**Kick-off: cordless vertical mouse, right-handed**

Office staff with sore wrists ask for a mouse that they hold nearly as in a handshake, instead of palm down. Our dealers want one that they can hand out by the dozen. We plan 200,000 a year.

**What it does.** It moves the pointer on wood, laminate, paper and cloth. It has two main clicks, scrolling with a middle click, page forward and back, and a pointer speed that can be changed without software.

**Fit**
- Four fingers, up to 75 mm across together, rest on it without touching the desk.
- It works on pull-out keyboard trays: at most 80 mm high, 135 mm long and 85 mm wide.
- It weighs at most 120 g, ready for use.
- It talks to the computer through a USB-A port (plug 12 x 4.5 mm). Whatever plugs in there must travel inside the mouse.

**Feel and strength**
- A main click takes 0.5 to 0.9 N and at most 1 mm of travel, wherever the finger lands on the key.
- Any control survives a 10 N push.
- The mouse still tracks with a hand leaning on it at 20 N.

**Power.** It gives 80 hours of pointer movement before it needs attention. A dead mouse must be working again within a minute, without tools.

**Surroundings.** Heated offices, with dust, crumbs and skin grease. No liquids.

**Cost.** It will sell at about 25 euros, so it may leave the factory at 7 euros at most, without packaging.

**Making.** We have a toolroom, assembly lines and electrical test. Our regular suppliers cover die casting, turned parts, cables, rigid and soft moulding, painting, plating, sheet metal, springs, foils, printed boards with placement, and catalogue electronics.

The designer's answer:

**What the brief comes down to**

The hand stands on edge, so a click pushes the mouse sideways as well as down. The tray limits the height, and the mass limit leaves little for the power source. At 200,000 a year tools are cheap per piece, while every extra piece and every minute of assembly costs.

**1. How steep the finger face is**

Upright, 75 mm of fingers above a 6.5 mm base rim need 81.5 mm, which is over the 80 mm limit. A flat mouse is what the users want to leave. I set the working plane of the finger face at 53 degrees to the desk. The body is 72.5 mm high, and the 66 mm above the rim give 66 / sin 53° = 83 mm along the slope. That holds under the peak only: 37.5 mm nearer the nose the ridge is at 58 mm, which leaves 51.5 / sin 53° = 64 mm.

A 0.7 N click then pushes 0.7 x sin 53° = 0.56 N sideways. The mouse presses on the desk with about 1.03 N of weight and 0.42 N from the click. At a friction of about 0.2 that holds only 0.3 N, so the thumb must take the rest. It gets a hollow about 6 mm deep on the opposite side.

**2. Cells, and where they lie**

A built-in rechargeable cell can't be back at work in a minute, and it needs a charging circuit. So the cells are replaceable.
- Two AA cells weigh about 23 g each against 11.5 g for AAA. They would take the mouse from 105 g to 128 g, over the limit.
- One AA cell would need a voltage converter. Two AAA cells give 3 V, and the radio controller and optical sensor both work straight from them down to 2.1 V. That serves the cost aim.

End to end across the mouse, the cells need 2 x 44.5 = 89 mm, more than the 85 mm allowed. End to end along it, with the 39.5 mm sensor board in front, they need 128.5 mm. A 135 mm base has only about 124 mm inside. So they lie side by side across the tail, with the optics in front.

At 3 V and 30 mW the mouse draws 10 mA. A cell of about 1,000 mAh gives about 100 hours.

**3. Two shells that meet on the ridge**

A one-piece hood drawn upward would catch on the upper lip of the thumb hollow. I split the body along the ridge into a thumb shell, drawn sideways, and a finger shell, drawn square to the finger face. Both are polished ABS with 2 mm walls; the gloss comes from the tool, so there is no paint to pay for. A lip along the seam slows dust.

Two base screws stand upright in the thumb shell. The other two slant along the finger shell's draw, so its bosses need no slide.

**4. Main keys without pivots**

Separate keys would need pivots and springs. One ABS cover carries both keys as tongues 1.7 mm thick, thinned to 1 mm over an 8 mm hinge. Posts hold the microswitch plungers 0.15 mm down, so the keys don't rattle. Three wedge tabs hold the root, and a hook under each key limits its lift to 0.3 mm.

The cover's underside runs 1.6 mm above the frame, and more under the flared right tip. The frame therefore catches a tip that is pushed hard.

The long tongue has a price. The post stands 32.5 mm from the hinge and the tip about 60 mm, so the switch alone gives 0.7 x 32.5 / 60 = 0.38 N there. The key's own stiffness adds a little.

**5. A wheel that also clicks**

The axle has a 1.7 mm hexagon in a bought encoder at one end and a slotted fork near the other. Pressing the wheel tilts the axle about the encoder onto a 0.6 N switch. The levers are 17.3 mm and 6.8 mm, so it takes 0.6 x 17.3 / 6.8 = 1.5 N on the tyre.

A 10 N push puts 6.1 N on the hexagon, 2.1 mm from its shoulder. That is 12.7 N·mm on a section modulus of 0.51 mm³, or 25 MPa in the ABS. But the hexagon's root is drawn sharp, and that notch can bring the stress to the 40 MPa or so at which ABS yields. The hub is chrome plated, and a TPE tyre gives grip.

**6. Thumb keys and speed key**

The page keys share one moulded frame. Each stands on a stiff plate that bends on two straps, 3.5 mm wide and 1 mm thick, and presses a 1 N switch. Four stops, 0.7 mm off the board, catch the ends of the keys when these are pushed hard. A push right over a switch bottoms it after 0.3 mm and rests on it. The speed key slides in a sleeve behind the wheel, and its switch returns it.

**7. Holding the optics at height**

The bought lens needs its reference plane 2.4 mm above the desk. Feet of 1 mm PET film sit in 0.2 mm recesses and hold the sole 0.8 mm up; the floor is 1.6 mm thick. The front and rear feet are 83 mm apart, so two side feet support the floor near the sensor when a hand leans on the mouse. The sensor board presses the lens onto its seat.

**8. Door and stowed receiver**

A bought 2.4 GHz receiver stows beside the cells, gripped by four light ribs. One ABS door covers both. Tongues hook it at the tail side and a springy latch opens to a fingernail.

Each cell is pressed by a coil of 0.5 mm wire, 6 mm outside, with 3 active coils. Its rate is 79,000 x 0.5⁴ / (8 x 5.5³ x 3) = 1.24 N/mm. Squeezed from 9 to 4.9 mm, it gives 5 N.

**How each piece is made**
- *Shells, cover, keys, base, door, slider:* moulded ABS. The base, door and slider are matt. Slides are kept to the thumb shell's upright bosses and the windows in the cover's tabs.
- *Hub:* moulded ABS with two slides for the tyre groove, then chromed. The fits leave room for the coat.
- *Tyre:* moulded TPE, stretched on.
- *Contacts:* stamped 0.5 mm DC01 steel, nickel plated, with barbs instead of fasteners.
- *Cell springs:* coiled from spring steel wire, nickel plated.
- *Feet:* die-cut from adhesive-backed film.
- *Boards:* three FR4 boards, placed and soldered.
- *Bought:* switches, encoder, sensor, lens, LED, receiver, cells, and thirteen 2 mm tapping screws (eleven 7 mm long, two 5 mm).

**Order of assembly**
1. Solder and test the boards, with their leads and ribbons.
2. Solder the springs to their contacts and push the contacts into the base. Lay in slider and lens, screw the sensor board over them, and solder its two leads to the end contacts.
3. Put the thumb keys into the thumb shell and screw their board behind them.
4. Fit the tyre to the hub and the axle to the encoder. Lay the speed key into the finger shell and screw the switch board behind it.
5. Screw the shells together and snap on the cover.
6. Plug in the ribbons, drive the four base screws, and stick on the feet.
7. Stow the receiver, put in the cells, hook and shut the door, and test.

**Check against the brief**

| Target | Verdict |
|---|---|
| Height 80, length 135, width 85 mm | Met: 72.5, 120 and 76 mm |
| Mass 120 g | Met: 105 g with cells |
| Fingers 75 mm across | Not shown: 83 mm of slope under the peak, but 64 mm further forward, where fingers still lie. The ridge must be made higher toward the nose, or the rim get a ledge for the little finger; to be tried with hands |
| Click 0.5 to 0.9 N everywhere | Missed at both ends of each key. In about the last 8 mm I estimate 0.45 to 0.5 N; 25 mm from the hinge the switch alone asks for 0.7 x 32.5 / 25 = 0.91 N, and more further back. Before release each main key must become a separate cap, guided in the frame and kept level by a wire stabiliser like a keyboard's space bar, so that the switch's 0.7 N and 0.5 mm hold all over it. Room for the wire is still to be shown, above all between the left key and the encoder, and friction and play at the corners have to be measured. The model doesn't have this change yet: it still shows the single cover with both keys as hinged tongues |
| Click travel 1 mm everywhere | Missed at the very tip, estimated at 1.2 mm because the key bends too; a press at mid key moves the tip about 0.9 mm. The level caps must cure this too |
| 10 N on any control | To be tested; the parts to watch are the wheel's hexagon, the switches of the speed key and of the level main keys, which take the whole push, and the page keys' switches, which take it when pressed right over them. Before release the hexagon needs a rounded root and a new sum, or a steel pin in its place; a key whose switch isn't rated for 10 N needs a stop |
| Tracking under 20 N | To be tested |
| Tracking on the four surfaces | To be tested |
| 80 hours of movement | About 100 hours worked out; to be tested |
| Working again in a minute, no tools | To be tested; door and cells come out by hand |
| Dust, crumbs, skin grease | To be tested; the 0.6 mm gaps beside the wheel let fine crumbs in, and if these jam it, the encoder and fork need a shield |
| USB-A, stowed inside | Met: the pocket takes the 12 x 4.5 mm plug |
| All functions | Provided, but the sensor and radio chips aren't drawn; the speed key needs no software |
| 7 euros | Not costed; a priced parts list with assembly time has to come first. Unpainted ABS, direct supply from the cells and catalogue parts serve it; two separate main keys, their wires and their assembly add to it |

**Trade-offs I accept**
- The upper key and the palm rest slope only about 48 to 53 degrees, so the hand is not fully upright. Whether that is near enough to a handshake stays open until office staff have tried it.
- There are no seals. Lips slow dust, but a spill will get in.
- The door latch clears its ledge by only about 0.2 mm as it snaps in, so that fit needs care in the tool.

design.py (build123d, millimetres) builds the pieces and their assembly, and ends with product, the parts list, where each made piece names the folder of its shop programs. Its other words: bodies: what moves as one, the first standing still; joins: how the copies of a body hold; joints: a tree, each at 0 in the pose drawn; after: joints that move first; holds_by: the pair that keeps a setting, or hand, or load; lifted: off the floor for this move; followers: pushed along until they touch; springs: their two ends; cables: drawn only; order: each copy with the way it comes from, and how far; show: about six seconds of the product at work; limbs: a latch, tab or flap that bends as part of its piece; carries: the load of its use; yearly: how many are made in a year; spec: the ratings, loads, sizes and flows of such a product; turn: leaves its place by turning. Part 1 of 2:

FILE: design.py
"""Vertical wireless mouse. The nose points to -y, the thumb side to +x."""
from functools import cache
from math import copysign, cos, degrees, exp, hypot, pi, prod, radians, sin, sqrt, tan, tanh

from build123d import *

CUT, KEEP = Mode.SUBTRACT, Mode.INTERSECT
STANDING, UPWARD = (Align.CENTER, Align.CENTER, Align.MIN), (Align.CENTER, Align.MIN)
DRAFT, RIB_DRAFT, PLAY, RIB, GATE_D, FAR = 1, 0.6, 0.2, 1.2, 1.4, 90
SCREW_D, SCREW_L, PILOT, CLEAR, BOSS, HEAD_ROOM = 2, 7, 1.7, 2.3, 4.2, 4.6  # tapping screws 2 x 7

# Body, as level sections: z, nose y, tail y, width of the thumb side and its y, width of the finger side and its y
RIM, HEIGHT, PEAK_Y, LEAN = 6.5, 72.5, 16, 6
ROWS = [(RIM, -58, 62, 36.5, 25, 39.5, -1.5),
        (20, -55, 58, 33.5, 15, 34, 10),
        (38, -44.5, 49, 24, 8.5, 27, 16),
        (58, -21.5, 36, 15, 7.5, 16.5, 18),
        (HEIGHT, PEAK_Y, PEAK_Y, 0, PEAK_Y, 0, PEAK_Y)]
HOLLOW, HOLLOW_AT, HOLLOW_HALF, HOLLOW_TILT, HOLLOW_BLEND = 7, (0.5, 29), (40, 19), 12, 2.5
HOLLOW_EGG, HOLLOW_ARCH, HOLLOW_STEEP = 0.6, 0.2, 1.5
SEAM_X, SEAM_GAP, BAND_X, BAND_Z, GROOVE_Y, GROOVE_R = 0.3, 0.3, -4, 12, -36, 20.5
WALL, REBATE, LIP, LIP_L, RECESS, RECESS_EDGE, FRAME = 2, 0.85, 1.05, 0.8, 2.7, 1.8, 4.2  # depths under the skin
SHELL_SCREWS, SLIM_BOSS, SEAT_T = [(2, -46, 21), (2, 15, 64)], 4, 1.5  # where the bosses of the two shells meet
LEG_SCREWS, SLANT_SCREWS, WEB = [(5, -48), (16, 49.5)], [(-27.3, -21, 5), (-14.5, 48, 5)], 1.5  # from the base into each shell
RIM_REBATE, RIM_KEY, RIM_KEY_SIZE, RIM_GATE = [(RIM, 1.2), (RIM + LIP_L, 1.7)], Pos(35, 25, RIM), (2, 5), (1.5, 3)

# Finger face: origin in the wheel, x toward the key tips, y toward the ridge
SLOPE, YAW, RISE = 53, 5, 25
FACE = Pos(-6.5, -26, 33.5) * Rot(Z=YAW - 90) * Rot(X=SLOPE) * Rot(Z=-RISE)
COVER = [(-59, 0), (-55, -12), (-43, -21), (-20, -24.5), (5, -23.5), (22, -18), (29.5, -12), (33, -6), (31, 0.5), (20, 9),
         (2, 16), (-22, 19.5), (-45, 18), (-55.5, 12)]  # rear and lower edges
PROUD, COVER_T, CAP_T, KEY_GAP, SLIT = 0.6, 1.7, 1.5, 0.4, 0.6
FLARE, FLARE_AT, FLARE_R = 1, (-19, -42, 19), 8  # the tip of the right key curls outward
WHEEL_D, WHEEL_W, HUB_D, TYRE_SEAT, TYRE_W, WHEEL_SLOT = 24, 7, 22.4, 21, 3.2, 8.2
DPI_X, DPI_TOP, DPI_TILT, DPI_SIZE = -23, 17, 8, (12, 5)
# Behind the finger face
KEY_ROOT, KEY_HINGE, KEY_HINGE_T, KEY_POST, KEY_PRELOAD, KEY_LIFT, KEY_TIP_Z = -34, 8, 1, (1.2, 3.4), 0.15, 0.4, -8.8
# Tabs of the cover: x, y, z of the catch, turn, free lift. Three draw the root down on its ribs, and one hooks each key
TABS = [(-40, 12, 6, 0, 0), (-40, -15, 6, 180, 0), (-51, -5, 6, 180, 0), (12, 7.5, -5.3, 0, KEY_LIFT), (19, -13.5, -4.5, 180, KEY_LIFT)]
TAB_W, TAB_T, TAB_WINDOW, TAB_PRELOAD, CATCH, CATCH_WEDGE = 5, 1, (3, 3.6), 0.1, 0.5, 25
COVER_RIBS, FRAME_GATE, BACKSTOP = [((KEY_ROOT - 1.5, -2), 34), ((-56, -1), 10)], (-45, 0, 13.8), (-28, 14.5)
DPI_FOOT, DPI_GUIDE, DPI_FLANGE = 4.8, 6.3, (14.4, 7.4)
AXLE_D, ENCODER_Y, ENCODER_T, FORK_Y, CLICK_Y, TYRE_STRETCH = 3, 6.8, 3.8, -4.5, -10.5, 0.6
HEX, HEX_L, SOCKET, SOCKET_L = 1.7, 3, 1.73, 1.2  # hexagon socket of a mouse encoder; the axle's chrome takes up the difference
DECK, BOARD_T, DECK_SCREWS = -9, 1.6, [(10.5, -10), (-14, 8), (-16, -11)]
DECK_OUTLINE = [(7, 14.5), (-6, 14.5), (-16, 10.5), (-29, 3), (-29, -21), (9, -21), (15, -12), (15, 6)]
MAIN_SWITCHES, MICRO, MICRO_H, MICRO_X, MICRO_STROKE = [(2.5, 11.8), (3.5, -17.5)], (12.8, 5.8, 6.5), 7.3, -2, 0.65
TALL_SWITCHES, TALL_H, TACT_STROKE = [(0, CLICK_Y), (DPI_X, 0)], 7.5, 0.25
FRAME_WINDOWS = [((0.8, 0), (WHEEL_D, WHEEL_SLOT), 2.5), ((0, 8.5), (10.6, 13), 1), (MAIN_SWITCHES[1], (5, 5), 1)]

# Thumb keys: origin behind their split, x toward the tail, y up
THUMB = Pos(15, -6, 53) * Rot(Z=90) * Rot(X=90) * Rot(Z=10)
THUMB_KEYS = [(0, -3.8), (7, -3), (13.5, -2.6), (19, -2.3), (21.5, -1.5), (21.7, 0.6), (19, 2.5), (13.5, 3.8), (6.5, 4), (0, 3.2),
              (-8.5, 0.6), (-14, -2), (-18.5, -5), (-20.5, -7.4), (-19.5, -9), (-15, -8), (-9, -6.2)]
THUMB_PROUD, THUMB_BEVELS, ARROWS, ARROW_R, ARROW_DEPTH = 1, [(7.7, -4), (7.8, 2)], [(-7, -2.2, 185), (8, 1, 10)], 2.2, 0.3
SPLIT_VEE = Pos(Z=5.9) * Rot(X=-18) * Rot(Y=45)  # the two keys are chamfered where they meet
# Behind the thumb keys
THUMB_SWITCHES, THUMB_DECK, LOW_H, LOW_STROKE = [(-10.5, -3), (11, 0.5)], -2.6, 2.5, 0.2
LEVER_W, LEVER_T, STRAP_W, STRAP_T, STRAP_L, STRAP_Y, CUP_Y = 15, 1.8, 3.5, 1, 4, -15, -22
BAR, BAR_SIZE = Pos(0.2, -22.3, -RIB) * Rot(Z=9), (39, 3)
THUMB_STOPS, THUMB_STOP_GAP = [(-16.5, -6), (-1.4, -0.5), (1.4, 0), (18, 0.3)], 0.7
THUMB_OUTLINE = [(-12.5, 1), (-18, -4.5), (-18, -7.5), (-4, -7.5), (-5.5, -15), (-17, -29), (15, -25), (20, -6), (20, 3.5), (5, 3.5)]

# Base, as steps: z, inset from the rim
SOLE, CHAMFER, FOOT_T, FRONT_FOOT_Y = 0.8, 4.2, 1, -39
BASE_OUTSIDE = [(SOLE, CHAMFER), (5.3, 0.4), (RIM, 0.1)]
# Underside and inside of the base
FLOOR = 2.4  # reference plane of the sensor's lens
BASE_LIP, BASE_INSIDE, BASE_GATE = [(RIM, 1.4), (RIM + 0.6, 1.8)], [(FLOOR, 5.4), (5.6, 2.8), (8, 2.7)], (-19, -5)
REAR_FOOT_Y, SIDE_FOOT, SIDE_FEET = 44, (22, 7), [Pos(-30.3, 3) * Rot(Z=90), Pos(21.8, -12) * Rot(Z=76)]
BAY, BAY_L, BAY_W, BAY_H, BAY_WALL, BAY_WINDOW = Pos(3, 22.5), 51, 23.6, 13, 1.5, 5.8
CELL_D, CELL_L, CELL_ROOM, CELL_Y, CELL_Z, CELL_NOTCH, CELL_RAMP = 10.3, 44.3, 11.6, 5.7, 7.4, 7, 27  # IEC LR03 (AAA)
PLATE_T, PLATE_H, PLATE_R, PLATE_GRIP, PLATE_BITE, DIVIDER = 0.5, 9, 0.25, 0.8, 0.25, 1.2
TAG_W, TAG_H, TAG_HOLE, TAG_HOLE_Y, DOME_D, DOME_H = 3.5, 13, 1.2, 11.2, 3.2, 0.8
SPRING_D, SPRING_WIRE, SPRING_FREE, SPRING_L = 6, 0.5, 9, BAY_L - 2 * PLATE_T - DOME_H - CELL_L
DOOR, DOOR_SIZE, DOOR_T, LEDGE = BAY * Pos(0, -3.5), (52, 36), 1.2, 3.4
TONGUES, TONGUE_W, TONGUE_L, TONGUE_T, TONGUE_ROOM, PIVOT_D = (-13, 13), 6, 3, 1.1, (6.4, 6.8), 1.6
LATCH_X, LATCH_W, LATCH_H, LATCH_L, LATCH_CATCH, LATCH_STOP, NAIL = -9, 10, 13.5, 5.4, 0.8, 3, 2.7
RECEIVER, RECEIVER_CAP = Pos(14.5, 5.8, SOLE + DOOR_T), (14.4, 6.4, 6.5)
POCKET, POCKET_SIZE = RECEIVER * Pos(0, 1.5), (24.5, 10)  # it opens into the bay: finger room for the receiver and for the front cell
USB, USB_GRIP = (12, 4.5, 12), 4  # USB-A plug
SENSOR, LENS_X, LENS_SIZE, LENS_PIN, PRISM_X, GRAZE = (-1, -15), 5, (30, 16), 2, 9.5, 28
LED_X, LED_Z, LED_D, LED_L, LED_PITCH = 18.5, 2, 3, 5.3, 2.54
BOARD_OUTLINE, BOARD_Z, BOARD_TOP = [(-20, -41), (15, -41), (22, -27), (22, -1.5), (-25, -1.5)], 6.4, 7.4
BOARD_SCREWS, SOCKET_POSTS, SHORT_SCREW_L = [(-20.5, -13), (16, -28)], [(-6.3, -3.3), (11.3, -3.3)], 5
POWER, POWER_X, POWER_STROKE, SLIDER, NUB = (-13, -32), -2.1, 1.5, (7, 11), (4, 5)
PITCH, LEADS_AT, RIBBONS = 2, (-20, -4), [(7, (2.5, -4), (-26, -12)), (3, (16, -4), (10, -7))]  # cores, JST PH socket, pads at the far end

# Places that follow from the sizes
AXLE, HEX_FOOT, LENS = FACE * Rot(X=-90), ENCODER_Y - ENCODER_T / 2 - PLAY, Pos(*SENSOR, FLOOR)
SEATS = [Location(Plane(at, x_dir=Vector(1, 0, 0).cross(Plane(FACE).z_dir), z_dir=(-1, 0, 0))) for at in SHELL_SCREWS]
SLANT_SEATS = [Pos(*at) * Rot(Z=YAW - 90) * Rot(X=SLOPE + 180) for at in SLANT_SCREWS]  # square to the finger face: they draw its shell down and in
TAB_PLACES = [(Pos(x, y, z) * Rot(Z=turn), lift) for x, y, z, turn, lift in TABS]
LENS_PADS = [(LENS_X + i * (LENS_SIZE[0] / 2 - 1.7), j * (LENS_SIZE[1] / 2 - 1.7)) for i, j in ((-1, 1), (1, -1), (1, 1), (-1, -1))]
LENS_HOLES = [(SENSOR[0] + x, SENSOR[1] + y) for x, y in LENS_PADS[:2]]
THUMB_SCREWS, CUP_D = [(x, y + CUP_Y) for x, y in THUMB_SWITCHES], SLIM_BOSS + 2 * (PLAY + RIB)
LEG_H = BAND_Z + LIP_L - RIM
LEG_TOPS = Plane(Pos(Z=RIM + LEG_H) * Rot(Y=-DRAFT))  # they lie along the draw of the thumb shell
DPI_FACE = Plane(Pos(Z=DPI_TOP) * Rot(Y=DPI_TILT))
BARB, HOOK = -PLAY - LATCH_CATCH, LEDGE + 0.1
BARB_Z, BARB_LAND = HOOK + 0.6, 0.4  # the barb dips as the latch bends, and must still pass over its ledge
DOOR_FRONT, PIVOT = DOOR * Pos(LATCH_X, -DOOR_SIZE[1] / 2), DOOR * Pos(0, DOOR_SIZE[1] / 2 + TONGUE_L, SOLE + PIVOT_D / 2)
TONGUE_WINDOWS = [PIVOT * Pos(x, -0.9) for x in TONGUES]
BAY_ENDS = [BAY * Rot(Z=turn) * Pos(BAY_L / 2) for turn in (0, 180)]
CELL_PLACES = [end * Pos(-PLATE_T, CELL_Y, CELL_Z) * Rot(Y=-90) for end in BAY_ENDS]
BRIDGE_W, END_W = BAY_W + 2 * PLATE_GRIP, 2 * CELL_Y - DIVIDER
PLATES = [BAY_ENDS[abs(side)] * Pos(0, side * CELL_Y, LEDGE) * Rot(Z=-90) * Rot(X=90) for side in (0, 1, -1)]


def section(row, c, s):
    """The point of a row's outline in the direction (s, c)."""
    z, nose, tail, thumb, thumb_y, finger, finger_y = row
    mix, mid = (1 + s) / 2, (nose + tail) / 2
    return (s * (finger + mix * (thumb - finger)) + (z - RIM) * tan(radians(LEAN)),
            mid + c * (tail - mid) + s * s * (finger_y + mix * (thumb_y - finger_y) - mid), z)


def skin(u, v, hollow):
    """A point on the arch that runs through the rows and over the peak at (0, 0); hollow dents it with an egg-shaped dish."""
    r = hypot(u, v)
    arch = {way * sqrt((HEIGHT - row[0]) / (HEIGHT - RIM)): section(row, way * v / r, way * u / r) for row in ROWS for way in (1, -1)}
    shares = [prod((1.15 * tanh(1.5 * r) - b) / (a - b) for b in arch if b != a) for a in arch]
    x, y, z = (sum(k * p for k, p in zip(shares, column)) for column in zip(*arch.values()))
    away = (complex(y, z) - complex(*HOLLOW_AT)) / 1j ** (HOLLOW_TILT / 90)
    along = away.real / HOLLOW_HALF[0]
    across = away.imag / HOLLOW_HALF[1] + HOLLOW_ARCH * along ** 2
    return Vector(x - hollow * tanh(HOLLOW_STEEP * (1 - along ** 2 - across ** 2 * exp(-HOLLOW_EGG * along))), y, z)


def sheet(depth, start=-1, hollow=0, count=28):
    """The skin, or its thumb side from start on, lofted at a depth."""
    def sunk(u, v, step=0.001):
        p = skin(u, v, hollow)
        return p - (skin(u + step, v, hollow) - p).cross(skin(u, v + step, hollow) - p).normalized() * depth(p)

    steps = [k / (count - 1) for k in range(count)]
    ribs = [Edge.make_spline([sunk(start + (1 - start) * u, 2 * v - 1) for v in steps], parameters=steps) for u in steps]
    return Shell.make_loft([Wire([rib]) for rib in ribs]).face()


@cache
def body(depth, flare=0):
    """All that lies deeper than depth under the skin, above the rim."""
    dome = sheet(lambda p: depth - flare * exp(-((p - FLARE_AT).length / FLARE_R) ** 2))
    halves = Solid.make_box(2 * FAR, 2 * FAR, FAR, Plane((-FAR, -FAR, RIM))).split(dome, Keep.ALL)
    return min(halves, key=lambda half: len(half.faces()))


def scoop(depth):
    return Solid.extrude(sheet(lambda p: depth, 0.1, HOLLOW, 36), (30, 0, 0))


def face_body(depth, flare=0):
    return FACE.inverse() * body(depth, flare)


def thumb_body(depth):
    return THUMB.inverse() * body(depth)


def thumb_side(shift, step=True):
    """All on the thumb side of the seam, which follows the ridge and steps aside above the rim."""
    with BuildPart() as side:
        with BuildSketch(Plane.XZ):
            with Locations(Pos(SEAM_X + shift, RIM) * Rot(Z=-LEAN)):
                Rectangle(FAR, 2 * FAR, align=(Align.MIN, Align.CENTER))
            if step:
                with Locations(Pos(0, BAND_Z - shift) * Rot(Z=DRAFT) * Pos(BAND_X + shift)):
                    Rectangle(FAR / 2, FAR / 4, align=(Align.MIN, Align.MAX))
        extrude(amount=FAR, both=True)
    return side.part


def below(z):
    return Solid.make_box(3 * FAR, 3 * FAR, FAR + z, Plane((-1.5 * FAR, -1.5 * FAR, -FAR)))


def block(at, size, height, r=0, mode=Mode.ADD, draft=DRAFT, grow=0):
    """A pad or pocket that narrows away from its place; it hangs from it if the height is negative."""
    length, width = size[0] + 2 * grow, size[1] + 2 * grow
    with BuildPart() as pad:
        with BuildSketch():
            RectangleRounded(length, width, r) if r else Rectangle(length, width)
        extrude(amount=abs(height), taper=draft)
    add(at * Rot(X=180 * (height < 0)) * pad.part, mode=mode)


def peg(at, d, height, mode=Mode.ADD, draft=0):
    """A round boss or hole that is d across at its place and widens away from it."""
    with Locations(at * Rot(X=180 * (height < 0))):
        if draft:
            Cone(d / 2, d / 2 + abs(height) * tan(radians(draft)), abs(height), align=STANDING, mode=mode)
        else:
            Cylinder(d / 2, abs(height), align=STANDING, mode=mode)


def pilot(at, depth):
    peg(at, PILOT, depth, CUT, -RIB_DRAFT)


def closed(points):
    return Face(Wire([Edge.make_spline(points, periodic=True, parameters=list(range(len(points) + 1)))]))


def outline(points, grow=0):
    """The face inside a smooth curve through the points, grown all round."""
    curve, count = Edge.make_spline([Vector(p) for p in points], periodic=True), 6 * len(points)
    return closed([curve @ (k / count) + (curve % (k / count)).cross(Vector(0, 0, grow)) for k in range(count)])


def footprint(z, inset):
    _, nose, tail, thumb, thumb_y, finger, finger_y = ROWS[0]
    row = (RIM, nose + inset, tail - inset, thumb - inset, thumb_y, finger - inset, finger_y)
    return closed([Vector(*section(row, cos(k * pi / 16), -sin(k * pi / 16))[:2], z) for k in range(32)])


def stack(steps):
    return Solid.make_loft([footprint(*step).outer_wire() for step in steps], ruled=True)


def prism(face):
    return Solid.extrude(Pos(Z=-30) * face, (0, 0, 60))


def recess(grow):
    """The bed of the key cover; its floor is the inner frame."""
    return prism(outline(COVER, KEY_GAP + grow)) - face_body(RECESS + grow) - FACE.inverse() * thumb_side(grow - RECESS_EDGE)


def wells(wall):
    """The pockets of the shell screws, open toward the screwdriver and toward the finger face."""
    width = HEAD_ROOM + 2 * wall
    with BuildPart() as well:
        for y, z, size in ((0, 0, (width, width)), (8, 20, (width + 1.4, width + 16))):
            with BuildSketch(Plane((0, y, z + SEAT_T * (1 - wall / RIB)))):
                RectangleRounded(*size, 1.6 + wall)
        loft(ruled=True)
    return [FACE.inverse() * seat * well.part for seat in SEATS]


def catch():
    """A post under the frame. Its foot is a wedge, on which a springy tab draws itself tight."""
    with BuildPart() as post:
        block(Pos(0, CATCH, 10), (2.3, 2.4), -12)
        split(bisect_by=Plane(Pos(0, -CATCH) * Rot(X=-CATCH_WEDGE)))
    return post.part


def tab_slot(place, lift):
    """It ends in the ramp of the catch. It locates a tab of the root, and leaves a key's hook free."""
    relief = PLAY if lift else 0
    with BuildPart() as slot:
        for z, near, far, wider in ((0.2, -1.6, -0.1 - CATCH, 0), (1.6, -1.65, PLAY / 2 + relief, 0.1), (12, -1.9, 2 * PLAY + relief, 0.35)):
            with BuildSketch(Plane((0, (near + far) / 2, z))):
                Rectangle(TAB_W + wider + 3 * lift, far - near)
        loft(ruled=True)
    return place * slot.part


def tab_window(place, lift, reach):
    sill = TAB_PRELOAD - lift - CATCH * tan(radians(CATCH_WEDGE))
    return place * Solid.make_box(TAB_WINDOW[0], 2 * TAB_T + reach, TAB_WINDOW[1], Plane((-TAB_WINDOW[0] / 2, -2 * TAB_T, sill)))


def leg(x, y):
    """An upright boss for a base screw, tied by webs to the side wall and to nose or tail."""
    with BuildPart() as boss:
        peg(Pos(x, y, RIM), BOSS, 2 * LEG_H, draft=DRAFT)
        block(Pos(x + 10, y, RIM + 1.5), (20, RIB), 2 * LEG_H, draft=-RIB_DRAFT)
        block(Pos(x, y + copysign(6, y), RIM + 1.5), (WEB, 12), 2 * LEG_H, draft=-RIB_DRAFT)
        pilot(Pos(x, y, RIM), 2 * LEG_H)
        split(bisect_by=LEG_TOPS, keep=Keep.BOTTOM)
    return boss.part


def slim_boss(place):
    """It is cored right down to the wall, so that the gloss outside doesn't sink."""
    with BuildPart() as boss:
        peg(place, SLIM_BOSS, 20, draft=RIB_DRAFT)
        pilot(place, 20)
    return boss.part


def square_hole(seat):
    """It runs along its screw, at a slant to the draw: core and cavity each form half, and meet on its diagonal."""
    block(seat * Pos(Z=-PLAY), (CLEAR, CLEAR), SEAT_T + 2 * PLAY, mode=CUT, draft=0)


def make_thumb_shell():
    with BuildPart() as outside:
        add(body(0))
        add(scoop(0), mode=CUT)
        fillet(outside.edges().sort_by(Axis.Z)[-1], HOLLOW_BLEND)
    with BuildPart() as shell:
        add(thumb_side(SEAM_GAP / 2))
        add(body(LIP) & (thumb_side(-LIP_L) - below(RIM + LIP_L)))
        add(body(WALL) - scoop(WALL), mode=CUT)
        add(stack(RIM_REBATE), mode=CUT)
        block(RIM_KEY, RIM_KEY_SIZE, 2 * LIP_L)  # key in the base's lip
        add([slim_boss(seat * Rot(X=180)) for seat in SEATS] + [leg(*at) for at in LEG_SCREWS])
        add([slim_boss(THUMB * Pos(*at, THUMB_DECK + RIB)) for at in THUMB_SCREWS])
        add(outside.part, mode=KEEP)
        extrude(THUMB * Pos(Z=-2) * outline(THUMB_KEYS, KEY_GAP), 12, dir=(1, 0, 0), mode=CUT)
        with BuildSketch(Plane((0, GROOVE_Y, BAND_Z - SEAM_GAP / 2))):  # the level seam runs out as a groove
            Rectangle(14, GROOVE_R + 3, align=(Align.MIN, Align.MAX))
            Circle(GROOVE_R, mode=CUT)
        extrude(amount=SEAM_GAP, mode=CUT)
    return shell.part

def make_finger_shell():
    with BuildPart() as backstop:  # a rib that backs the thumb board behind its switches
        block(Pos(*BACKSTOP, 12), (1.6, 8), -22, draft=RIB_DRAFT)
        split(bisect_by=Plane(FACE.inverse() * THUMB).offset(THUMB_DECK - BOARD_T - 0.1), keep=Keep.BOTTOM)
    with BuildPart() as shell:
        add(FACE.inverse() * (Box(FAR, 1.5 * FAR, 1.8 * FAR, mode=Mode.PRIVATE) - thumb_side(-SEAM_GAP / 2)))
        add(face_body(WALL) - (prism(outline(COVER, WALL)) - face_body(FRAME)), mode=CUT)
        add(FACE.inverse() * (body(REBATE) & (thumb_side(-LIP_L) + below(RIM + LIP_L))), mode=CUT)
        add([*wells(RIB), backstop.part, *(place * catch() for place, _ in TAB_PLACES)])
        for at in DECK_SCREWS:
            peg(Pos(*at, DECK), BOSS, 24, draft=DRAFT)
        block(Pos(0, FORK_Y - RIB / 2, 12), (8.5, RIB + 0.5), -14.5)  # fork that guides the wheel's axle
        block(Pos(DPI_X, 0, 13), DPI_SIZE, DPI_GUIDE - 13, 3.9, grow=CAP_T + PLAY)  # sleeve that guides and keeps the resolution key
        add(face_body(0), mode=KEEP)
        add([FACE.inverse() * (slim_boss(seat * Rot(X=180)) & (body(REBATE) + below(RIM))) for seat in SLANT_SEATS])
        add(recess(0), mode=CUT)
        block(Pos(DPI_X, 0, DPI_FOOT), DPI_SIZE, 10, 2.4, CUT, RIB_DRAFT, PLAY)
        block(Pos(*MAIN_SWITCHES[0], DECK) * Pos(MICRO_X), MICRO, MICRO[2] + PLAY, mode=CUT, draft=0, grow=PLAY)
        add(wells(0) + [tab_slot(*tab) for tab in TAB_PLACES], mode=CUT)
        peg(Pos(*FRAME_GATE), GATE_D, -WALL)  # the gate's stub stays clear of the cover
        for seat in SEATS:
            square_hole(FACE.inverse() * seat)
        for at in DECK_SCREWS:
            pilot(Pos(*at, DECK), SCREW_L)
            peg(Pos(*at, DECK + SCREW_L), SCREW_D, 18, CUT, DRAFT)
        with BuildSketch(Plane.XZ.offset(-FORK_Y)), Locations((0, PLAY - 2)):
            SlotCenterToCenter(4, AXLE_D + PLAY, rotation=90)
        extrude(amount=2, both=True, mode=CUT)
        for at, size, r in FRAME_WINDOWS:
            block(Pos(*at, -4), size, 20, r, CUT, 0)
        fillet(shell.faces().sort_by(SortBy.AREA)[-1].inner_wires()[0].edges(), 0.3)  # rim of the recess
    return shell.part


def make_key_cover():
    with BuildSketch() as plan:
        add(outline(COVER))
        with Locations((KEY_ROOT, 0)):
            Rectangle(FAR, SLIT, align=(Align.MIN, Align.CENTER), mode=CUT)
        fillet(plan.vertices().filter_by(lambda v: v.X > 0), 0.6)
        with Locations((2, 0)):
            RectangleRounded(WHEEL_D - 3, WHEEL_SLOT, 3, mode=CUT)
        with Locations((DPI_X, 0)):
            RectangleRounded(*(v + 2 * KEY_GAP for v in DPI_SIZE), 2.6, mode=CUT)
    with BuildPart() as ribs:  # the fixed part of the cover lies on these
        for at, length in COVER_RIBS:
            block(Pos(*at, 17), (1.1, length), -8)
        add(face_body(RECESS), mode=CUT)
    with BuildPart() as cover:
        add(prism(plan.face()) - FACE.inverse() * thumb_side(-RECESS_EDGE - 3 * KEY_GAP, step=False))
        add(face_body(COVER_T - PROUD, FLARE), mode=CUT)
        add(face_body(KEY_HINGE_T - PROUD) & Solid.make_box(KEY_HINGE, FAR, FAR, Plane((KEY_ROOT, -FAR / 2, 0))), mode=CUT)
        add(ribs.part)
        for at in MAIN_SWITCHES:
            for size in (KEY_POST, KEY_POST[::-1]):  # cross-shaped post
                block(Pos(*at, 12), size, DECK + MICRO_H - KEY_PRELOAD - 12, draft=RIB_DRAFT)
        for place, lift in TAB_PLACES:
            block(place * Pos(0, -TAB_T / 2, 11), (TAB_W, TAB_T), -12.4 - lift, draft=RIB_DRAFT, grow=0.1)
            add(tab_window(place, lift, TAB_T), mode=CUT)
        add(face_body(-PROUD, FLARE), mode=KEEP)
        add(below(KEY_TIP_Z), mode=CUT)  # no feather edge under the tips
        fillet(cover.faces().sort_by(SortBy.AREA)[-1].edges(), 0.4)
    return cover.part


def dpi_room(grow):
    with BuildPart() as room:
        block(Pos(Z=DPI_FOOT), DPI_SIZE, DPI_TOP, 1, draft=RIB_DRAFT, grow=grow - RIB)
        split(bisect_by=DPI_FACE.offset(grow - CAP_T), keep=Keep.BOTTOM)
    return room.part


def make_resolution_key():
    with BuildPart() as key:
        block(Pos(Z=DPI_FOOT), DPI_FLANGE, RIB, 2.6)
        block(Pos(Z=DPI_FOOT), DPI_SIZE, DPI_TOP, 2.2, draft=RIB_DRAFT)
        split(bisect_by=DPI_FACE, keep=Keep.BOTTOM)
        fillet(key.faces().sort_by(Axis.Z)[-1].edges(), 1.6)
        add(dpi_room(0), mode=CUT)
        block(Pos(Z=DPI_TOP - 1), (1.6, 3.4), DECK + TALL_H - DPI_TOP + 1, draft=RIB_DRAFT)
    return key.part


def key_block(grow):
    with BuildPart() as keys:
        loft([outline(THUMB_KEYS, grow + 0.1), Pos(Z=10) * outline(THUMB_KEYS, grow - 0.05)], ruled=True)
    return keys.part


def key_split():
    with BuildPart() as blade:
        block(Pos(), (1.4, 14), 9, draft=3)
    return blade.part


def lever():
    """A stiff plate that keeps a thumb key square. It hinges on two thin straps with tapered, rounded roots."""
    near, far = STRAP_Y + STRAP_L / 2, STRAP_Y - STRAP_L / 2
    with BuildPart() as plate:
        with BuildSketch(Plane.YZ):
            Polygon((0, 0), (0, LEVER_T), (near + 2, LEVER_T), (near, STRAP_T), (far, STRAP_T), (far - 1, RIB), (CUP_Y + 1.2, RIB), (CUP_Y + 1.2, 0), align=None)
        extrude(amount=LEVER_W / 2, both=True)
        block(Pos(0, STRAP_Y), (LEVER_W - 2 * STRAP_W, STRAP_L + 2), LEVER_T, 1.5, CUT, 0)
    return plate.part


def make_thumb_keys():
    with BuildPart() as room:
        add(key_block(-1) & thumb_body(CAP_T - THUMB_PROUD))
        for x, width in ((0, 3.5), *((x, 1.4) for x, _ in THUMB_SWITCHES + THUMB_STOPS)):  # walls at the split and ribs
            block(Pos(x, 0, 9), (width, 20), -10, mode=CUT, draft=RIB_DRAFT)
    with BuildPart() as arrows:
        with BuildSketch(), Locations(*(Pos(x, y) * Rot(Z=turn) for x, y, turn in ARROWS)):
            RegularPolygon(ARROW_R, 3)
        extrude(amount=10)
        add(thumb_body(ARROW_DEPTH - THUMB_PROUD), mode=CUT)
    with BuildPart() as keys:
        add(key_block(0) & thumb_body(-THUMB_PROUD))
        fillet(keys.edges().sort_by(Axis.Z)[-1], 0.4)
        for z, tilt in THUMB_BEVELS:
            split(bisect_by=Plane(Pos(Z=z) * Rot(Y=tilt)), keep=Keep.BOTTOM)
        add([key_split(), room.part, arrows.part], mode=CUT)
        with Locations(SPLIT_VEE):
            Box(3, 14, 3, align=(Align.MAX, Align.CENTER, Align.MIN), mode=CUT)
        add([Pos(*at) * lever() - [prism(Pos(0, y) * outline(THUMB_KEYS, -0.5)) for y in (0, 3)] for at in THUMB_SWITCHES])
        block(BAR, BAR_SIZE, 2 * RIB, 0.8, draft=0)
        for at in THUMB_STOPS:  # pressed hard, the ends of the keys land on the board
            block(Pos(*at), (1.1, 3), THUMB_DECK + THUMB_STOP_GAP, draft=0)
        for at in THUMB_SCREWS:  # cups whose floors are clamped between boss and board
            peg(Pos(*at, THUMB_DECK), CUP_D, RIB - THUMB_DECK)
            peg(Pos(*at, RIB), CUP_D - 2 * RIB, THUMB_DECK, CUT)
            peg(Pos(*at), CLEAR, THUMB_DECK, CUT)
    return keys.part


def make_wheel_hub():
    side, edge, top, seat, rim = WHEEL_W / 2, TYRE_W / 2, HUB_D / 2, TYRE_SEAT / 2, TYRE_SEAT / 2 - 1.8
    with BuildPart() as hub:
        with BuildSketch(Plane.XZ) as half:
            Polygon((0, CLICK_Y), (AXLE_D / 2, CLICK_Y), (AXLE_D / 2, FORK_Y + PLAY), (2, FORK_Y + PLAY), (2.1, edge), (rim - 0.1, edge),
                    (rim, -side), (top, -side), (top, -edge), (seat, -edge), (seat, edge), (top, edge), (top, side),
                    (1.8, side), (1.8, HEX_FOOT), (0, HEX_FOOT), align=None)
            fillet(half.vertices().group_by(Axis.X)[-1].filter_by(lambda v: abs(v.Y) > edge + 1), 1.8)
        revolve(axis=Axis.Z)
        with BuildSketch(Plane.XY.offset(HEX_FOOT)):  # drives the encoder's hexagon socket
            RegularPolygon(HEX / 2, 6, major_radius=False)
        extrude(amount=HEX_L)
        chamfer(hub.edges().group_by(Axis.Z)[-1], 0.25)
    return hub.part


def make_tyre():
    seat, shoulder, edge = (TYRE_SEAT - TYRE_STRETCH) / 2, HUB_D / 2, TYRE_W / 2
    with BuildPart() as tyre:
        with BuildSketch(Plane.XZ):
            with BuildLine():
                Polyline((shoulder, edge), (seat, edge), (seat, -edge), (shoulder, -edge))
                ThreePointArc((shoulder, -edge), (WHEEL_D / 2, 0), (shoulder, edge))
            make_face()
        revolve(axis=Axis.Z)
    return tyre.part


def foot(y, play=0):
    with BuildPart() as pad:
        with BuildSketch() as plan:
            add(footprint(0, CHAMFER + 1 - play))
            split(bisect_by=Plane((0, y, 0), z_dir=(0, y, 0)).offset(-play))
            fillet(plan.vertices().filter_by(lambda v: abs(v.Y - y) < 1), 3 + play)
        extrude(amount=FOOT_T)
    return pad.part


def make_front_foot():
    return foot(FRONT_FOOT_Y)


def make_rear_foot():
    return foot(REAR_FOOT_Y)


def make_side_foot(play=0):
    with BuildPart() as pad:
        with BuildSketch():
            SlotOverall(*(side + 2 * play for side in SIDE_FOOT))
        extrude(amount=FOOT_T)
    return pad.part


def vault(wall):
    """The twin barrel over the cells."""
    r = CELL_ROOM / 2 + wall
    with BuildPart() as barrel:
        with BuildSketch(Plane.YZ), Locations((0, CELL_Z)):
            Rectangle(2 * CELL_Y, 6)
            Trapezoid(2 * (CELL_Y + r) + 0.3, CELL_Z - SOLE - wall, 90 - DRAFT, align=(Align.CENTER, Align.MAX))
            with GridLocations(2 * CELL_Y, 0, 2, 1):
                Circle(r)
        extrude(amount=(BAY_L - BAY_WINDOW) / 2, both=True)
    return BAY * barrel.part


def contact_slots():
    """The open ends of the bay, with the grooves that grip the contacts, and the ramps of the ledges."""
    with BuildPart() as slots:
        for end in BAY_ENDS:
            block(end * Pos(-PLATE_T / 2 - BAY_WINDOW / 2, 0, BAY_H + 2), (BAY_WINDOW, BAY_W + 0.2), LEDGE - BAY_H - 2, draft=RIB_DRAFT)
            block(end * Pos(-BAY_WINDOW / 2 - 0.8, 0, LEDGE), (3, BAY_W - 1), SOLE + DOOR_T - LEDGE, draft=CELL_RAMP)
        for y in (-2 * CELL_Y, 0, 2 * CELL_Y):  # lips beside the end contacts, whose domes stand nearly as far out
            block(BAY_ENDS[1] * Pos(0, y), (3.2, DIVIDER + 2 * PLATE_GRIP), BAY_H + 3, mode=CUT, draft=RIB_DRAFT)
        for place, width in zip(PLATES, (BRIDGE_W, END_W, END_W)):
            with BuildSketch(Plane(place * Rot(Y=-90))):
                Polygon((0, 0), (PLATE_T, 0), (PLATE_T + 0.15, BAY_H), (-0.15, BAY_H), align=None)
            extrude(amount=width / 2, both=True)
    return slots.part


def gable(seat, wall):
    """The pocket in the sole for a slanting screw and its driver, or the wall round it."""
    with BuildPart() as pocket:
        block(Pos(seat.position.X, seat.position.Y, SOLE + wall) * Rot(Z=YAW), (30, HEAD_ROOM + PLAY), 12, grow=wall)
        split(bisect_by=Plane(seat).offset(SEAT_T * (1 - wall / RIB)))
        split(bisect_by=Plane(seat * Rot(X=90)).offset(HEAD_ROOM / 2 + wall), keep=Keep.BOTTOM)
    return pocket.part


def make_base():
    with BuildPart() as base:
        add([stack(BASE_OUTSIDE), stack(BASE_LIP)])
        add(stack(BASE_INSIDE), mode=CUT)
        block(RIM_KEY, (2 * WALL, RIM_KEY_SIZE[1]), LIP_L, mode=CUT, draft=0, grow=PLAY)
        block(RIM_KEY, RIM_GATE, -PLAY, mode=CUT, grow=PLAY)  # room for the thumb shell's gate scar
        for seat in SLANT_SEATS:
            add(gable(seat, RIB))
            add(gable(seat, 0), mode=CUT)
            square_hole(seat)
        for at in LEG_SCREWS:
            peg(Pos(*at, RIM), HEAD_ROOM + 2 * RIB, FLOOR - RIM - 0.5, draft=DRAFT)
            peg(Pos(*at, RIM - SEAT_T), HEAD_ROOM, -RIM, CUT, DRAFT)
            peg(Pos(*at, RIM), CLEAR, -RIM, CUT)
        for at in BOARD_SCREWS:
            peg(Pos(*at, BOARD_Z), BOSS, FLOOR - BOARD_Z, draft=DRAFT)
            pilot(Pos(*at, BOARD_Z), SOLE + 1 - BOARD_Z)
        for at in SOCKET_POSTS:  # they back the board while the ribbons are plugged in
            peg(Pos(*at, BOARD_Z), 2, FLOOR - BOARD_Z, draft=DRAFT)
        add([foot(FRONT_FOOT_Y, PLAY), foot(REAR_FOOT_Y, PLAY), *(place * make_side_foot(PLAY) for place in SIDE_FEET)], mode=CUT)
        peg(Pos(*BASE_GATE, FLOOR), 8, SOLE)  # the gate's stub stands in a well, off the desk
        peg(Pos(*BASE_GATE, 2 * SOLE), 5, -SOLE, CUT)
        peg(Pos(*BASE_GATE, SOLE), GATE_D, SOLE)
        # Lens seat and slider slot
        block(LENS * Pos(LENS_X), LENS_SIZE, 1, 2, grow=RIB)
        block(LENS * Pos(LENS_X, 0, 1), LENS_SIZE, -1, 1, CUT, grow=0.15)
        block(Pos(*SENSOR) * Pos(2), (13, 7), FLOOR, 3, CUT)
        block(Pos(*POWER) * Pos(0, POWER_STROKE / 2), (NUB[0], NUB[1] + POWER_STROKE), FLOOR, mode=CUT, draft=0, grow=PLAY)
        # Cell bay and receiver pocket
        block(DOOR * Pos(Z=FLOOR), DOOR_SIZE, LEDGE - FLOOR, 4.7, grow=BAY_WALL + PLAY)
        add(vault(BAY_WALL))
        block(POCKET, POCKET_SIZE, RECEIVER_CAP[2] + BAY_WALL, 2, grow=BAY_WALL)
        block(RECEIVER, USB, RECEIVER_CAP[2] + USB_GRIP, 1, grow=BAY_WALL)
        for end in BAY_ENDS:
            block(end * Pos(-2.8, 0, FLOOR), (9, BAY_W + 4.2), BAY_H - FLOOR, 0.8)
        add([vault(0), contact_slots()], mode=CUT)
        for y in (-CELL_Y, CELL_Y):  # a cell's shoulder rests on the ramp of a notched ledge, and rides over it when lifted
            block(BAY * Pos(0, y), (BAY_L - 2 * PLATE_T, CELL_NOTCH), LEDGE, mode=CUT, draft=0)
        block(RECEIVER, USB, RECEIVER_CAP[2] + USB_GRIP, mode=CUT, grow=0.35)
        for x, y in ((1, 0), (0, 1), (-1, 0), (0, -1)):  # tapered ribs grip the plug lightly, and the door keeps it in
            peg(RECEIVER * Pos(x * (USB[0] + 1.06) / 2, y * (USB[1] + 1) / 2, RECEIVER_CAP[2]), 0.8, USB_GRIP, draft=2)
        block(POCKET, POCKET_SIZE, RECEIVER_CAP[2] + PLAY, 1, CUT)
        # Door recess, with barred windows for its tongues and a window and nail notch for its latch
        block(DOOR_FRONT * Pos(Z=FLOOR), (LATCH_W, 2 * NAIL), LEDGE - FLOOR, 2, grow=BAY_WALL)
        block(DOOR_FRONT, (LATCH_W, 2 * NAIL), SOLE + DOOR_T, 1, CUT, 0)
        block(DOOR * Pos(0, PLAY), (DOOR_SIZE[0], DOOR_SIZE[1] + 2 * PLAY), SOLE + DOOR_T, 3.2, CUT, 0, PLAY)
        for x, window in zip(TONGUES, TONGUE_WINDOWS):
            block(window * Pos(Z=-PIVOT_D), TONGUE_ROOM, LEDGE, mode=CUT, draft=0)
            peg(PIVOT * Pos(x - TONGUE_ROOM[0] / 2) * Rot(Y=90), PIVOT_D, TONGUE_ROOM[0])
        block(DOOR_FRONT * Pos(0, 3), (LATCH_W + 1, 6), LEDGE, mode=CUT, draft=0, grow=PLAY)
    return base.part


def hairpin(corners, bends=()):
    """A profile across the width of the door's latch."""
    with BuildPart() as latch:
        with BuildSketch(Plane.YZ) as side:
            Polygon(*corners, align=None)
            for z, r in bends:
                fillet(side.vertices().filter_by_position(Axis.Y, z - 0.01, z + 0.01), r)
        extrude(amount=LATCH_W, both=True)
        block(Pos(), (LATCH_W, 3 * LATCH_L), LATCH_H + 1, mode=KEEP)
    return DOOR_FRONT * latch.part

def make_cell_door():
    inner = LATCH_H - 1
    with BuildPart() as door:
        block(DOOR * Pos(Z=SOLE), DOOR_SIZE, DOOR_T, 3)
        block(DOOR_FRONT, (LATCH_W + 2, 2 * LATCH_L - 1.6), LEDGE, mode=CUT, draft=0)
        block(DOOR_FRONT, (LATCH_W + 6, 2 * LATCH_STOP), LEDGE, mode=CUT, draft=0)
        block(DOOR_FRONT * Pos(0, 0.5, SOLE), (LATCH_W + 4, 1), DOOR_T, draft=0)  # ears that stop the latch before it is strained
        for x in TONGUES:  # the tongues hook over bars in the base, and lever themselves off if the door is forced back
            block(DOOR * Pos(x, DOOR_SIZE[1] / 2, SOLE), (TONGUE_W, TONGUE_L), DOOR_T, draft=0)
            with BuildSketch(Plane(PIVOT * Pos(x, 0, -2) * Plane.YZ.location)):
                SlotCenterToCenter(4, PIVOT_D + 2 * (PLAY + TONGUE_T), rotation=90)
                SlotCenterToCenter(4, PIVOT_D + 2 * PLAY, rotation=90, mode=CUT)
            extrude(amount=TONGUE_W / 2, both=True)
        add(below(SOLE), mode=CUT)
        add(hairpin([(0, SOLE), (1, SOLE), (2.8, inner), (LATCH_L - 1.2, inner), (LATCH_L - 1, SOLE), (LATCH_L, SOLE), (LATCH_L - 0.2, LATCH_H),
                     (1.9, LATCH_H), (1, HOOK + 4), (BARB, BARB_Z + BARB_LAND), (BARB, BARB_Z), (0, HOOK)], [(inner, 0.6), (LATCH_H, 1.5)]))
    return door.part


def make_power_slider():
    with BuildPart() as slider:
        block(Pos(Z=FLOOR), SLIDER, RIB, 1)
        block(Pos(Z=FLOOR), NUB, SOLE - FLOOR, 0.5, draft=0)
        block(Pos(Z=SOLE), (SLIDER[0], RIB), 0.9, mode=CUT)  # groove for a fingernail
        for y in (-1.6, 1.6):  # fork for the switch's knob
            block(Pos(1, y, FLOOR), (3, 1.8), BOARD_Z - FLOOR - PLAY)
    return slider.part


def contact_corners(width, tag):
    """A plate for a slot of this width, with a barb on each edge that bites into the plastic."""
    edge = (width - PLAY) / 2
    right = [(edge, 0), (edge, 4), (width / 2 + PLATE_BITE, 6), (edge, 6.4), (edge, PLATE_H)] + [(TAG_W / 2, PLATE_H), (TAG_W / 2, TAG_H)] * tag
    return right + [(-x, y) for x, y in reversed(right)]


def domes(places, depth):
    """The flat-topped domes of a contact, at a depth under its face. A cell's pip bears on one, or its spring is centred by it."""
    r = DOME_D / 2 - depth * tan(pi / 8)
    return [Pos(x, CELL_Z - LEDGE, PLATE_T - depth) * Solid.make_cone(r + DOME_H, r, DOME_H) for x in places]


def contact(width, places, tag):
    with BuildPart() as plate:
        with BuildSketch() as flat:
            Polygon(*contact_corners(width, tag), align=None)
            fillet(flat.vertices(), PLATE_R)
        extrude(amount=PLATE_T)
        add(domes(places, 0))
        add(domes(places, PLATE_T), mode=CUT)
        if tag:
            peg(Pos(0, TAG_HOLE_Y), TAG_HOLE, PLATE_T, CUT)
    return plate.part


def make_bridge_contact():
    return contact(BRIDGE_W, (-CELL_Y, CELL_Y), False)


def make_end_contact():
    return contact(END_W, (0,), True)


def make_cell_spring():
    with BuildPart() as spring:
        peg(Pos(), SPRING_D, SPRING_L)
        peg(Pos(), SPRING_D - 2 * SPRING_WIRE, SPRING_L, CUT)
    return spring.part


def board(corners, screws, *windows, pins=(), thickness=BOARD_T):
    with BuildPart() as bare:
        with BuildSketch() as plan:
            Polygon(*corners, align=None)
            fillet(plan.vertices(), 2)
            with Locations(*screws):
                Circle((SCREW_D + PLAY) / 2, mode=CUT)
            for at in pins:
                with Locations(at):
                    Circle((LENS_PIN + 0.1) / 2, mode=CUT)
            for at, size in windows:
                with Locations(at):
                    RectangleRounded(*size, 1, mode=CUT)
        extrude(amount=thickness)
    return bare.part


def make_sensor_board():
    return board(BOARD_OUTLINE, BOARD_SCREWS, (Pos(*SENSOR) * Pos(3.8), (15.6, 8)), pins=LENS_HOLES, thickness=BOARD_TOP - BOARD_Z)


def make_switch_board():
    return board(DECK_OUTLINE, DECK_SCREWS, ((0, -HEX_L / 2), (17.5, WHEEL_W + HEX_L + 0.8)))


def make_thumb_board():
    return board(THUMB_OUTLINE, THUMB_SCREWS)


def make_screw(length):
    with BuildPart() as screw:
        peg(Pos(), 3.8, 1.6)
        fillet(screw.edges().sort_by(Axis.Z)[-1], 0.7)
        peg(Pos(), SCREW_D, -length)
        chamfer(screw.edges().sort_by(Axis.Z)[0], 0.8)
        for turn in (0, 90):
            block(Pos(Z=1.6) * Rot(Z=turn), (2, 0.5), -1, mode=CUT)
    return screw.part


def make_cell():
    with BuildPart() as cell:
        peg(Pos(), CELL_D, CELL_L - 1.2)
        chamfer(cell.edges().filter_by(GeomType.CIRCLE), 0.45)
        peg(Pos(), 3.7, CELL_L)
    return cell.part


def make_push_switch(size, height, offset, plunger_d, top, stroke):
    """Case and plunger; the plunger stands over the origin."""
    with BuildPart() as case:
        block(Pos(offset), size, height, 0.3, draft=0)
        peg(Pos(Z=height), plunger_d + 0.1, -height / 2 - stroke, CUT)
    with BuildPart() as plunger:
        peg(Pos(Z=height / 2), plunger_d, top - height / 2)
    return case.part, plunger.part


def make_encoder():
    """Case and rotor, about the wheel's axle."""
    with BuildPart() as case:
        with BuildSketch():
            Rectangle(9.8, -DECK, align=UPWARD)
            RectangleRounded(9.8, 8.8, 3)
            Circle(2.55, mode=CUT)
        extrude(amount=ENCODER_T / 2, both=True)
    with BuildPart() as rotor:
        with BuildSketch():
            Circle(2.5)
            RegularPolygon(SOCKET / 2, 6, major_radius=False, mode=CUT)
        extrude(amount=ENCODER_T / 2, both=True)
        for way in (1, -1):  # the socket is short, so that the axle can tilt in it
            peg(Pos(Z=way * SOCKET_L / 2), 2.2, way * ENCODER_T, CUT)
    return case.part, rotor.part


def make_power_switch():
    """Case and knob, hanging under the board."""
    with BuildPart() as case:
        block(Pos(POWER_X, POWER_STROKE / 2), (2.7, 6.7), -1.6, draft=0)
        for x, size in ((POWER_X, (1.3, 3 + POWER_STROKE)), (-1, (2, 1.3 + POWER_STROKE))):
            block(Pos(x, POWER_STROKE / 2, -0.25), size, -1.1, mode=CUT, draft=0)
    with BuildPart() as knob:
        for x, size in ((POWER_X, (1.2, 3)), (-0.75, (3, 1.3))):
            block(Pos(x, 0, -0.3), size, -1, draft=0)
    return case.part, knob.part


def make_lens():
    """Two facets of its prism turn the LED's beam down and then forward, so that it grazes the desk under the imaging dome."""
    r, graze, level = LED_D / 2, radians(GRAZE), BOARD_TOP + LED_Z - FLOOR
    turn, rise = PRISM_X * tan(graze) - FLOOR, r * tan(pi / 4 + graze / 2)  # middle and half height of the second facet
    with BuildPart() as lens:
        block(Pos(LENS_X), LENS_SIZE, 1.4, 1)
        block(Pos(PRISM_X / 2), (5.6, 2 * LED_D - 0.4), 3.6)  # hood over the beam's way out
        block(Pos(PRISM_X - 2.5), (9, LED_D + 1), 2.7, mode=CUT, draft=0)
        for at in LENS_PADS:  # the board holds these down, and two of them centre it
            peg(Pos(*at), 3, BOARD_Z - FLOOR)
        for at in LENS_PADS[:2]:
            peg(Pos(*at), LENS_PIN, BOARD_TOP - FLOOR + 0.5)
        with Locations((0, 0, 0.8)):
            Sphere(2.4, arc_size1=0, align=STANDING)
        with BuildSketch(Plane.XZ):
            Polygon((PRISM_X - r, turn - rise), (PRISM_X + r, turn + rise), (PRISM_X + r, level + r), (PRISM_X - r, level - r),
                    (PRISM_X - r - LED_D * sin(graze), turn - rise + LED_D * cos(graze)), align=None)
        extrude(amount=LED_D, both=True)
    return lens.part


def make_led():
    """It lies on the board and shines into the prism."""
    with BuildPart() as led:
        peg(Pos(-2, 0, LED_Z) * Rot(Y=-90), LED_D, LED_L)
        fillet(led.edges().sort_by(Axis.X)[0], 1.4)
        peg(Pos(-2, 0, LED_Z) * Rot(Y=-90), 3.8, 1)
        for y in (-LED_PITCH / 2, LED_PITCH / 2):
            block(Pos(0, y), (0.4, 0.4), LED_Z, draft=0)
            block(Pos(-1, y, LED_Z - 0.2), (2.4, 0.4), 0.4, draft=0)
    return led.part


def make_receiver():
    with BuildPart() as receiver:
        block(Pos(), RECEIVER_CAP, RECEIVER_CAP[2], 1.5, draft=0)
        block(Pos(Z=RECEIVER_CAP[2]), USB, USB[2], draft=0)
        block(Pos(0, 1, RECEIVER_CAP[2] + USB[2]), (11.4, 1.9), -9, mode=CUT, draft=0)
    return receiver.part


if __name__ == "__main__":
    screw, short_screw = make_screw(SCREW_L), make_screw(SHORT_SCREW_L)
    cell, spring, end_contact, side_foot = make_cell(), make_cell_spring(), make_end_contact(), make_side_foot()
    micro, micro_plunger = make_push_switch(MICRO, MICRO[2], MICRO_X, 2, MICRO_H, MICRO_STROKE)
    tall, tall_plunger = make_push_switch((6, 6), 3.5, 0, 3.5, TALL_H, TACT_STROKE)
    low, low_plunger = make_push_switch((4.2, 3.2), 1.7, 0, 2, LOW_H, LOW_STROKE)
    encoder, rotor = make_encoder()
    power_switch, knob = make_power_switch()
    assembly = Compound(children=[
        Location() * make_base(),  # Base-1
        Location() * make_thumb_shell(),  # Thumb shell-1
        FACE * make_finger_shell(),  # Finger shell-1
        FACE * make_key_cover(),  # Key cover-1
        FACE * Pos(DPI_X) * make_resolution_key(),  # Resolution key-1
        THUMB * make_thumb_keys(),  # Thumb keys-1
        AXLE * make_wheel_hub(),  # Wheel hub-1
        AXLE * make_tyre(),  # Tyre-1
        Location() * make_front_foot(),  # Front foot-1
        Location() * make_rear_foot(),  # Rear foot-1
        *[place * side_foot for place in SIDE_FEET],  # Side foot
        Location() * make_cell_door(),  # Cell door-1
        Pos(*POWER) * make_power_slider(),  # Power slider-1
        Pos(Z=BOARD_Z) * make_sensor_board(),  # Sensor board-1
        FACE * Pos(Z=DECK - BOARD_T) * make_switch_board(),  # Switch board-1
        THUMB * Pos(Z=THUMB_DECK - BOARD_T) * make_thumb_board(),  # Thumb board-1
        PLATES[0] * make_bridge_contact(),  # Bridge contact-1
        *[place * end_contact for place in PLATES[1:]],  # End contact
        *[place * spring for place in CELL_PLACES],  # Cell spring
        *[place * Pos(Z=SPRING_L) * cell for place in CELL_PLACES],  # Cell
        LENS * make_lens(),  # Lens-1
        Pos(*SENSOR, BOARD_TOP) * Pos(LED_X) * make_led(),  # LED-1
        RECEIVER * make_receiver(),  # Receiver-1
        *[FACE * Pos(*at, DECK) * micro for at in MAIN_SWITCHES],  # Microswitch
        *[FACE * Pos(*at, DECK - KEY_PRELOAD) * micro_plunger for at in MAIN_SWITCHES],  # Microswitch plunger
        *[FACE * Pos(*at, DECK) * tall for at in TALL_SWITCHES],  # Tactile switch
        *[FACE * Pos(*at, DECK) * tall_plunger for at in TALL_SWITCHES],  # Tactile switch plunger
        *[THUMB * Pos(*at, THUMB_DECK) * low for at in THUMB_SWITCHES],  # Thumb switch
        *[THUMB * Pos(*at, THUMB_DECK) * low_plunger for at in THUMB_SWITCHES],  # Thumb switch plunger
        AXLE * Pos(Z=ENCODER_Y) * encoder,  # Encoder-1
        AXLE * Pos(Z=ENCODER_Y) * rotor,  # Encoder rotor-1
        Pos(*POWER, BOARD_Z) * power_switch,  # Power switch-1
        Pos(*POWER, BOARD_Z) * knob,  # Power switch knob-1
        *[Pos(*at, RIM - SEAT_T) * Rot(X=180) * screw for at in LEG_SCREWS],  # Screw
        *[seat * Pos(Z=SEAT_T) * screw for seat in SLANT_SEATS + SEATS],  # Screw
        *[THUMB * Pos(*at, THUMB_DECK - BOARD_T) * Rot(X=180) * screw for at in THUMB_SCREWS],  # Screw
        *[FACE * Pos(*at, DECK - BOARD_T) * Rot(X=180) * screw for at in DECK_SCREWS],  # Screw
        *[Pos(*at, BOARD_TOP) * short_screw for at in BOARD_SCREWS],  # Short screw
    ])


def spot(place, x=0, y=0, z=0):
    return list((place * Pos(x, y, z)).position)


def copies(name, *numbers):
    return [f"{name}-{n}" for n in numbers]


def put(names, way, travel=30):
    return {"put": names, "from": way, "travel": travel}


def pads(count):
    return [(k - (count - 1) / 2) * PITCH for k in range(count)]


def wire(colour, at, offset, end, way, *bight):
    """One core from the sensor board, through a bight if it has one, to its other end."""
    stops = [(spot(Pos(*at), offset, 0, BOARD_TOP), ABOVE), *((spot(Pos(*p), offset), heading) for p, heading in bight), (end, way)]
    return {"d": 1, "finish": f"{colour} plastic", "through": [["case", *stop] for stop in stops]}


OUT, ALONG, ACROSS, SIDE, ABOVE = Plane(FACE).z_dir, Plane(FACE).x_dir, Plane(FACE).y_dir, Vector(1, 0, 0), Vector(0, 0, 1)
KEY_BEND, LATCH_BEND, LATCH_TURN = KEY_ROOT + KEY_HINGE / 2, 2.9, 9
WHEEL_TURN = degrees(TACT_STROKE / (ENCODER_Y - CLICK_Y))
CLICK = MICRO_STROKE - KEY_PRELOAD
# Keys that bend: name, edge, root, degrees until the switch bottoms
MAIN_KEYS = [(name, edge, root, degrees(CLICK / (x - KEY_BEND))) for name, edge, root, (x, _) in
             zip(("left key", "right key"), (0, -30), (Pos(KEY_BEND, 11, 13.5) * Rot(X=-9), Pos(KEY_BEND, -12, 14.3) * Rot(X=4)), MAIN_SWITCHES)]
SIDE_KEYS = [(name, edge, Pos(x, y + STRAP_Y, STRAP_T / 2), degrees((LOW_STROKE - THUMB_DECK - LOW_H) / -STRAP_Y))
             for name, edge, (x, y) in zip(("forward key", "back key"), (-25, 0), THUMB_SWITCHES)]
# Slack of the two ribbons, folded over the cell bay: they are plugged in with the top held 50 above the base
BIGHTS = [[((1.5, -2, 17), [0, 1, 1]), ((1.5, 10, 18.5), [0, 1, 0]), ((0, 38, 26), ABOVE), ((-2, 24, 34), [0, -1, 0])],
          [((16, -3, 18), ABOVE), ((15, 6, 23), [0, 1, 0]), ((12, 36, 30), ABOVE), ((6, 22, 43), [0, -3, 1])]]
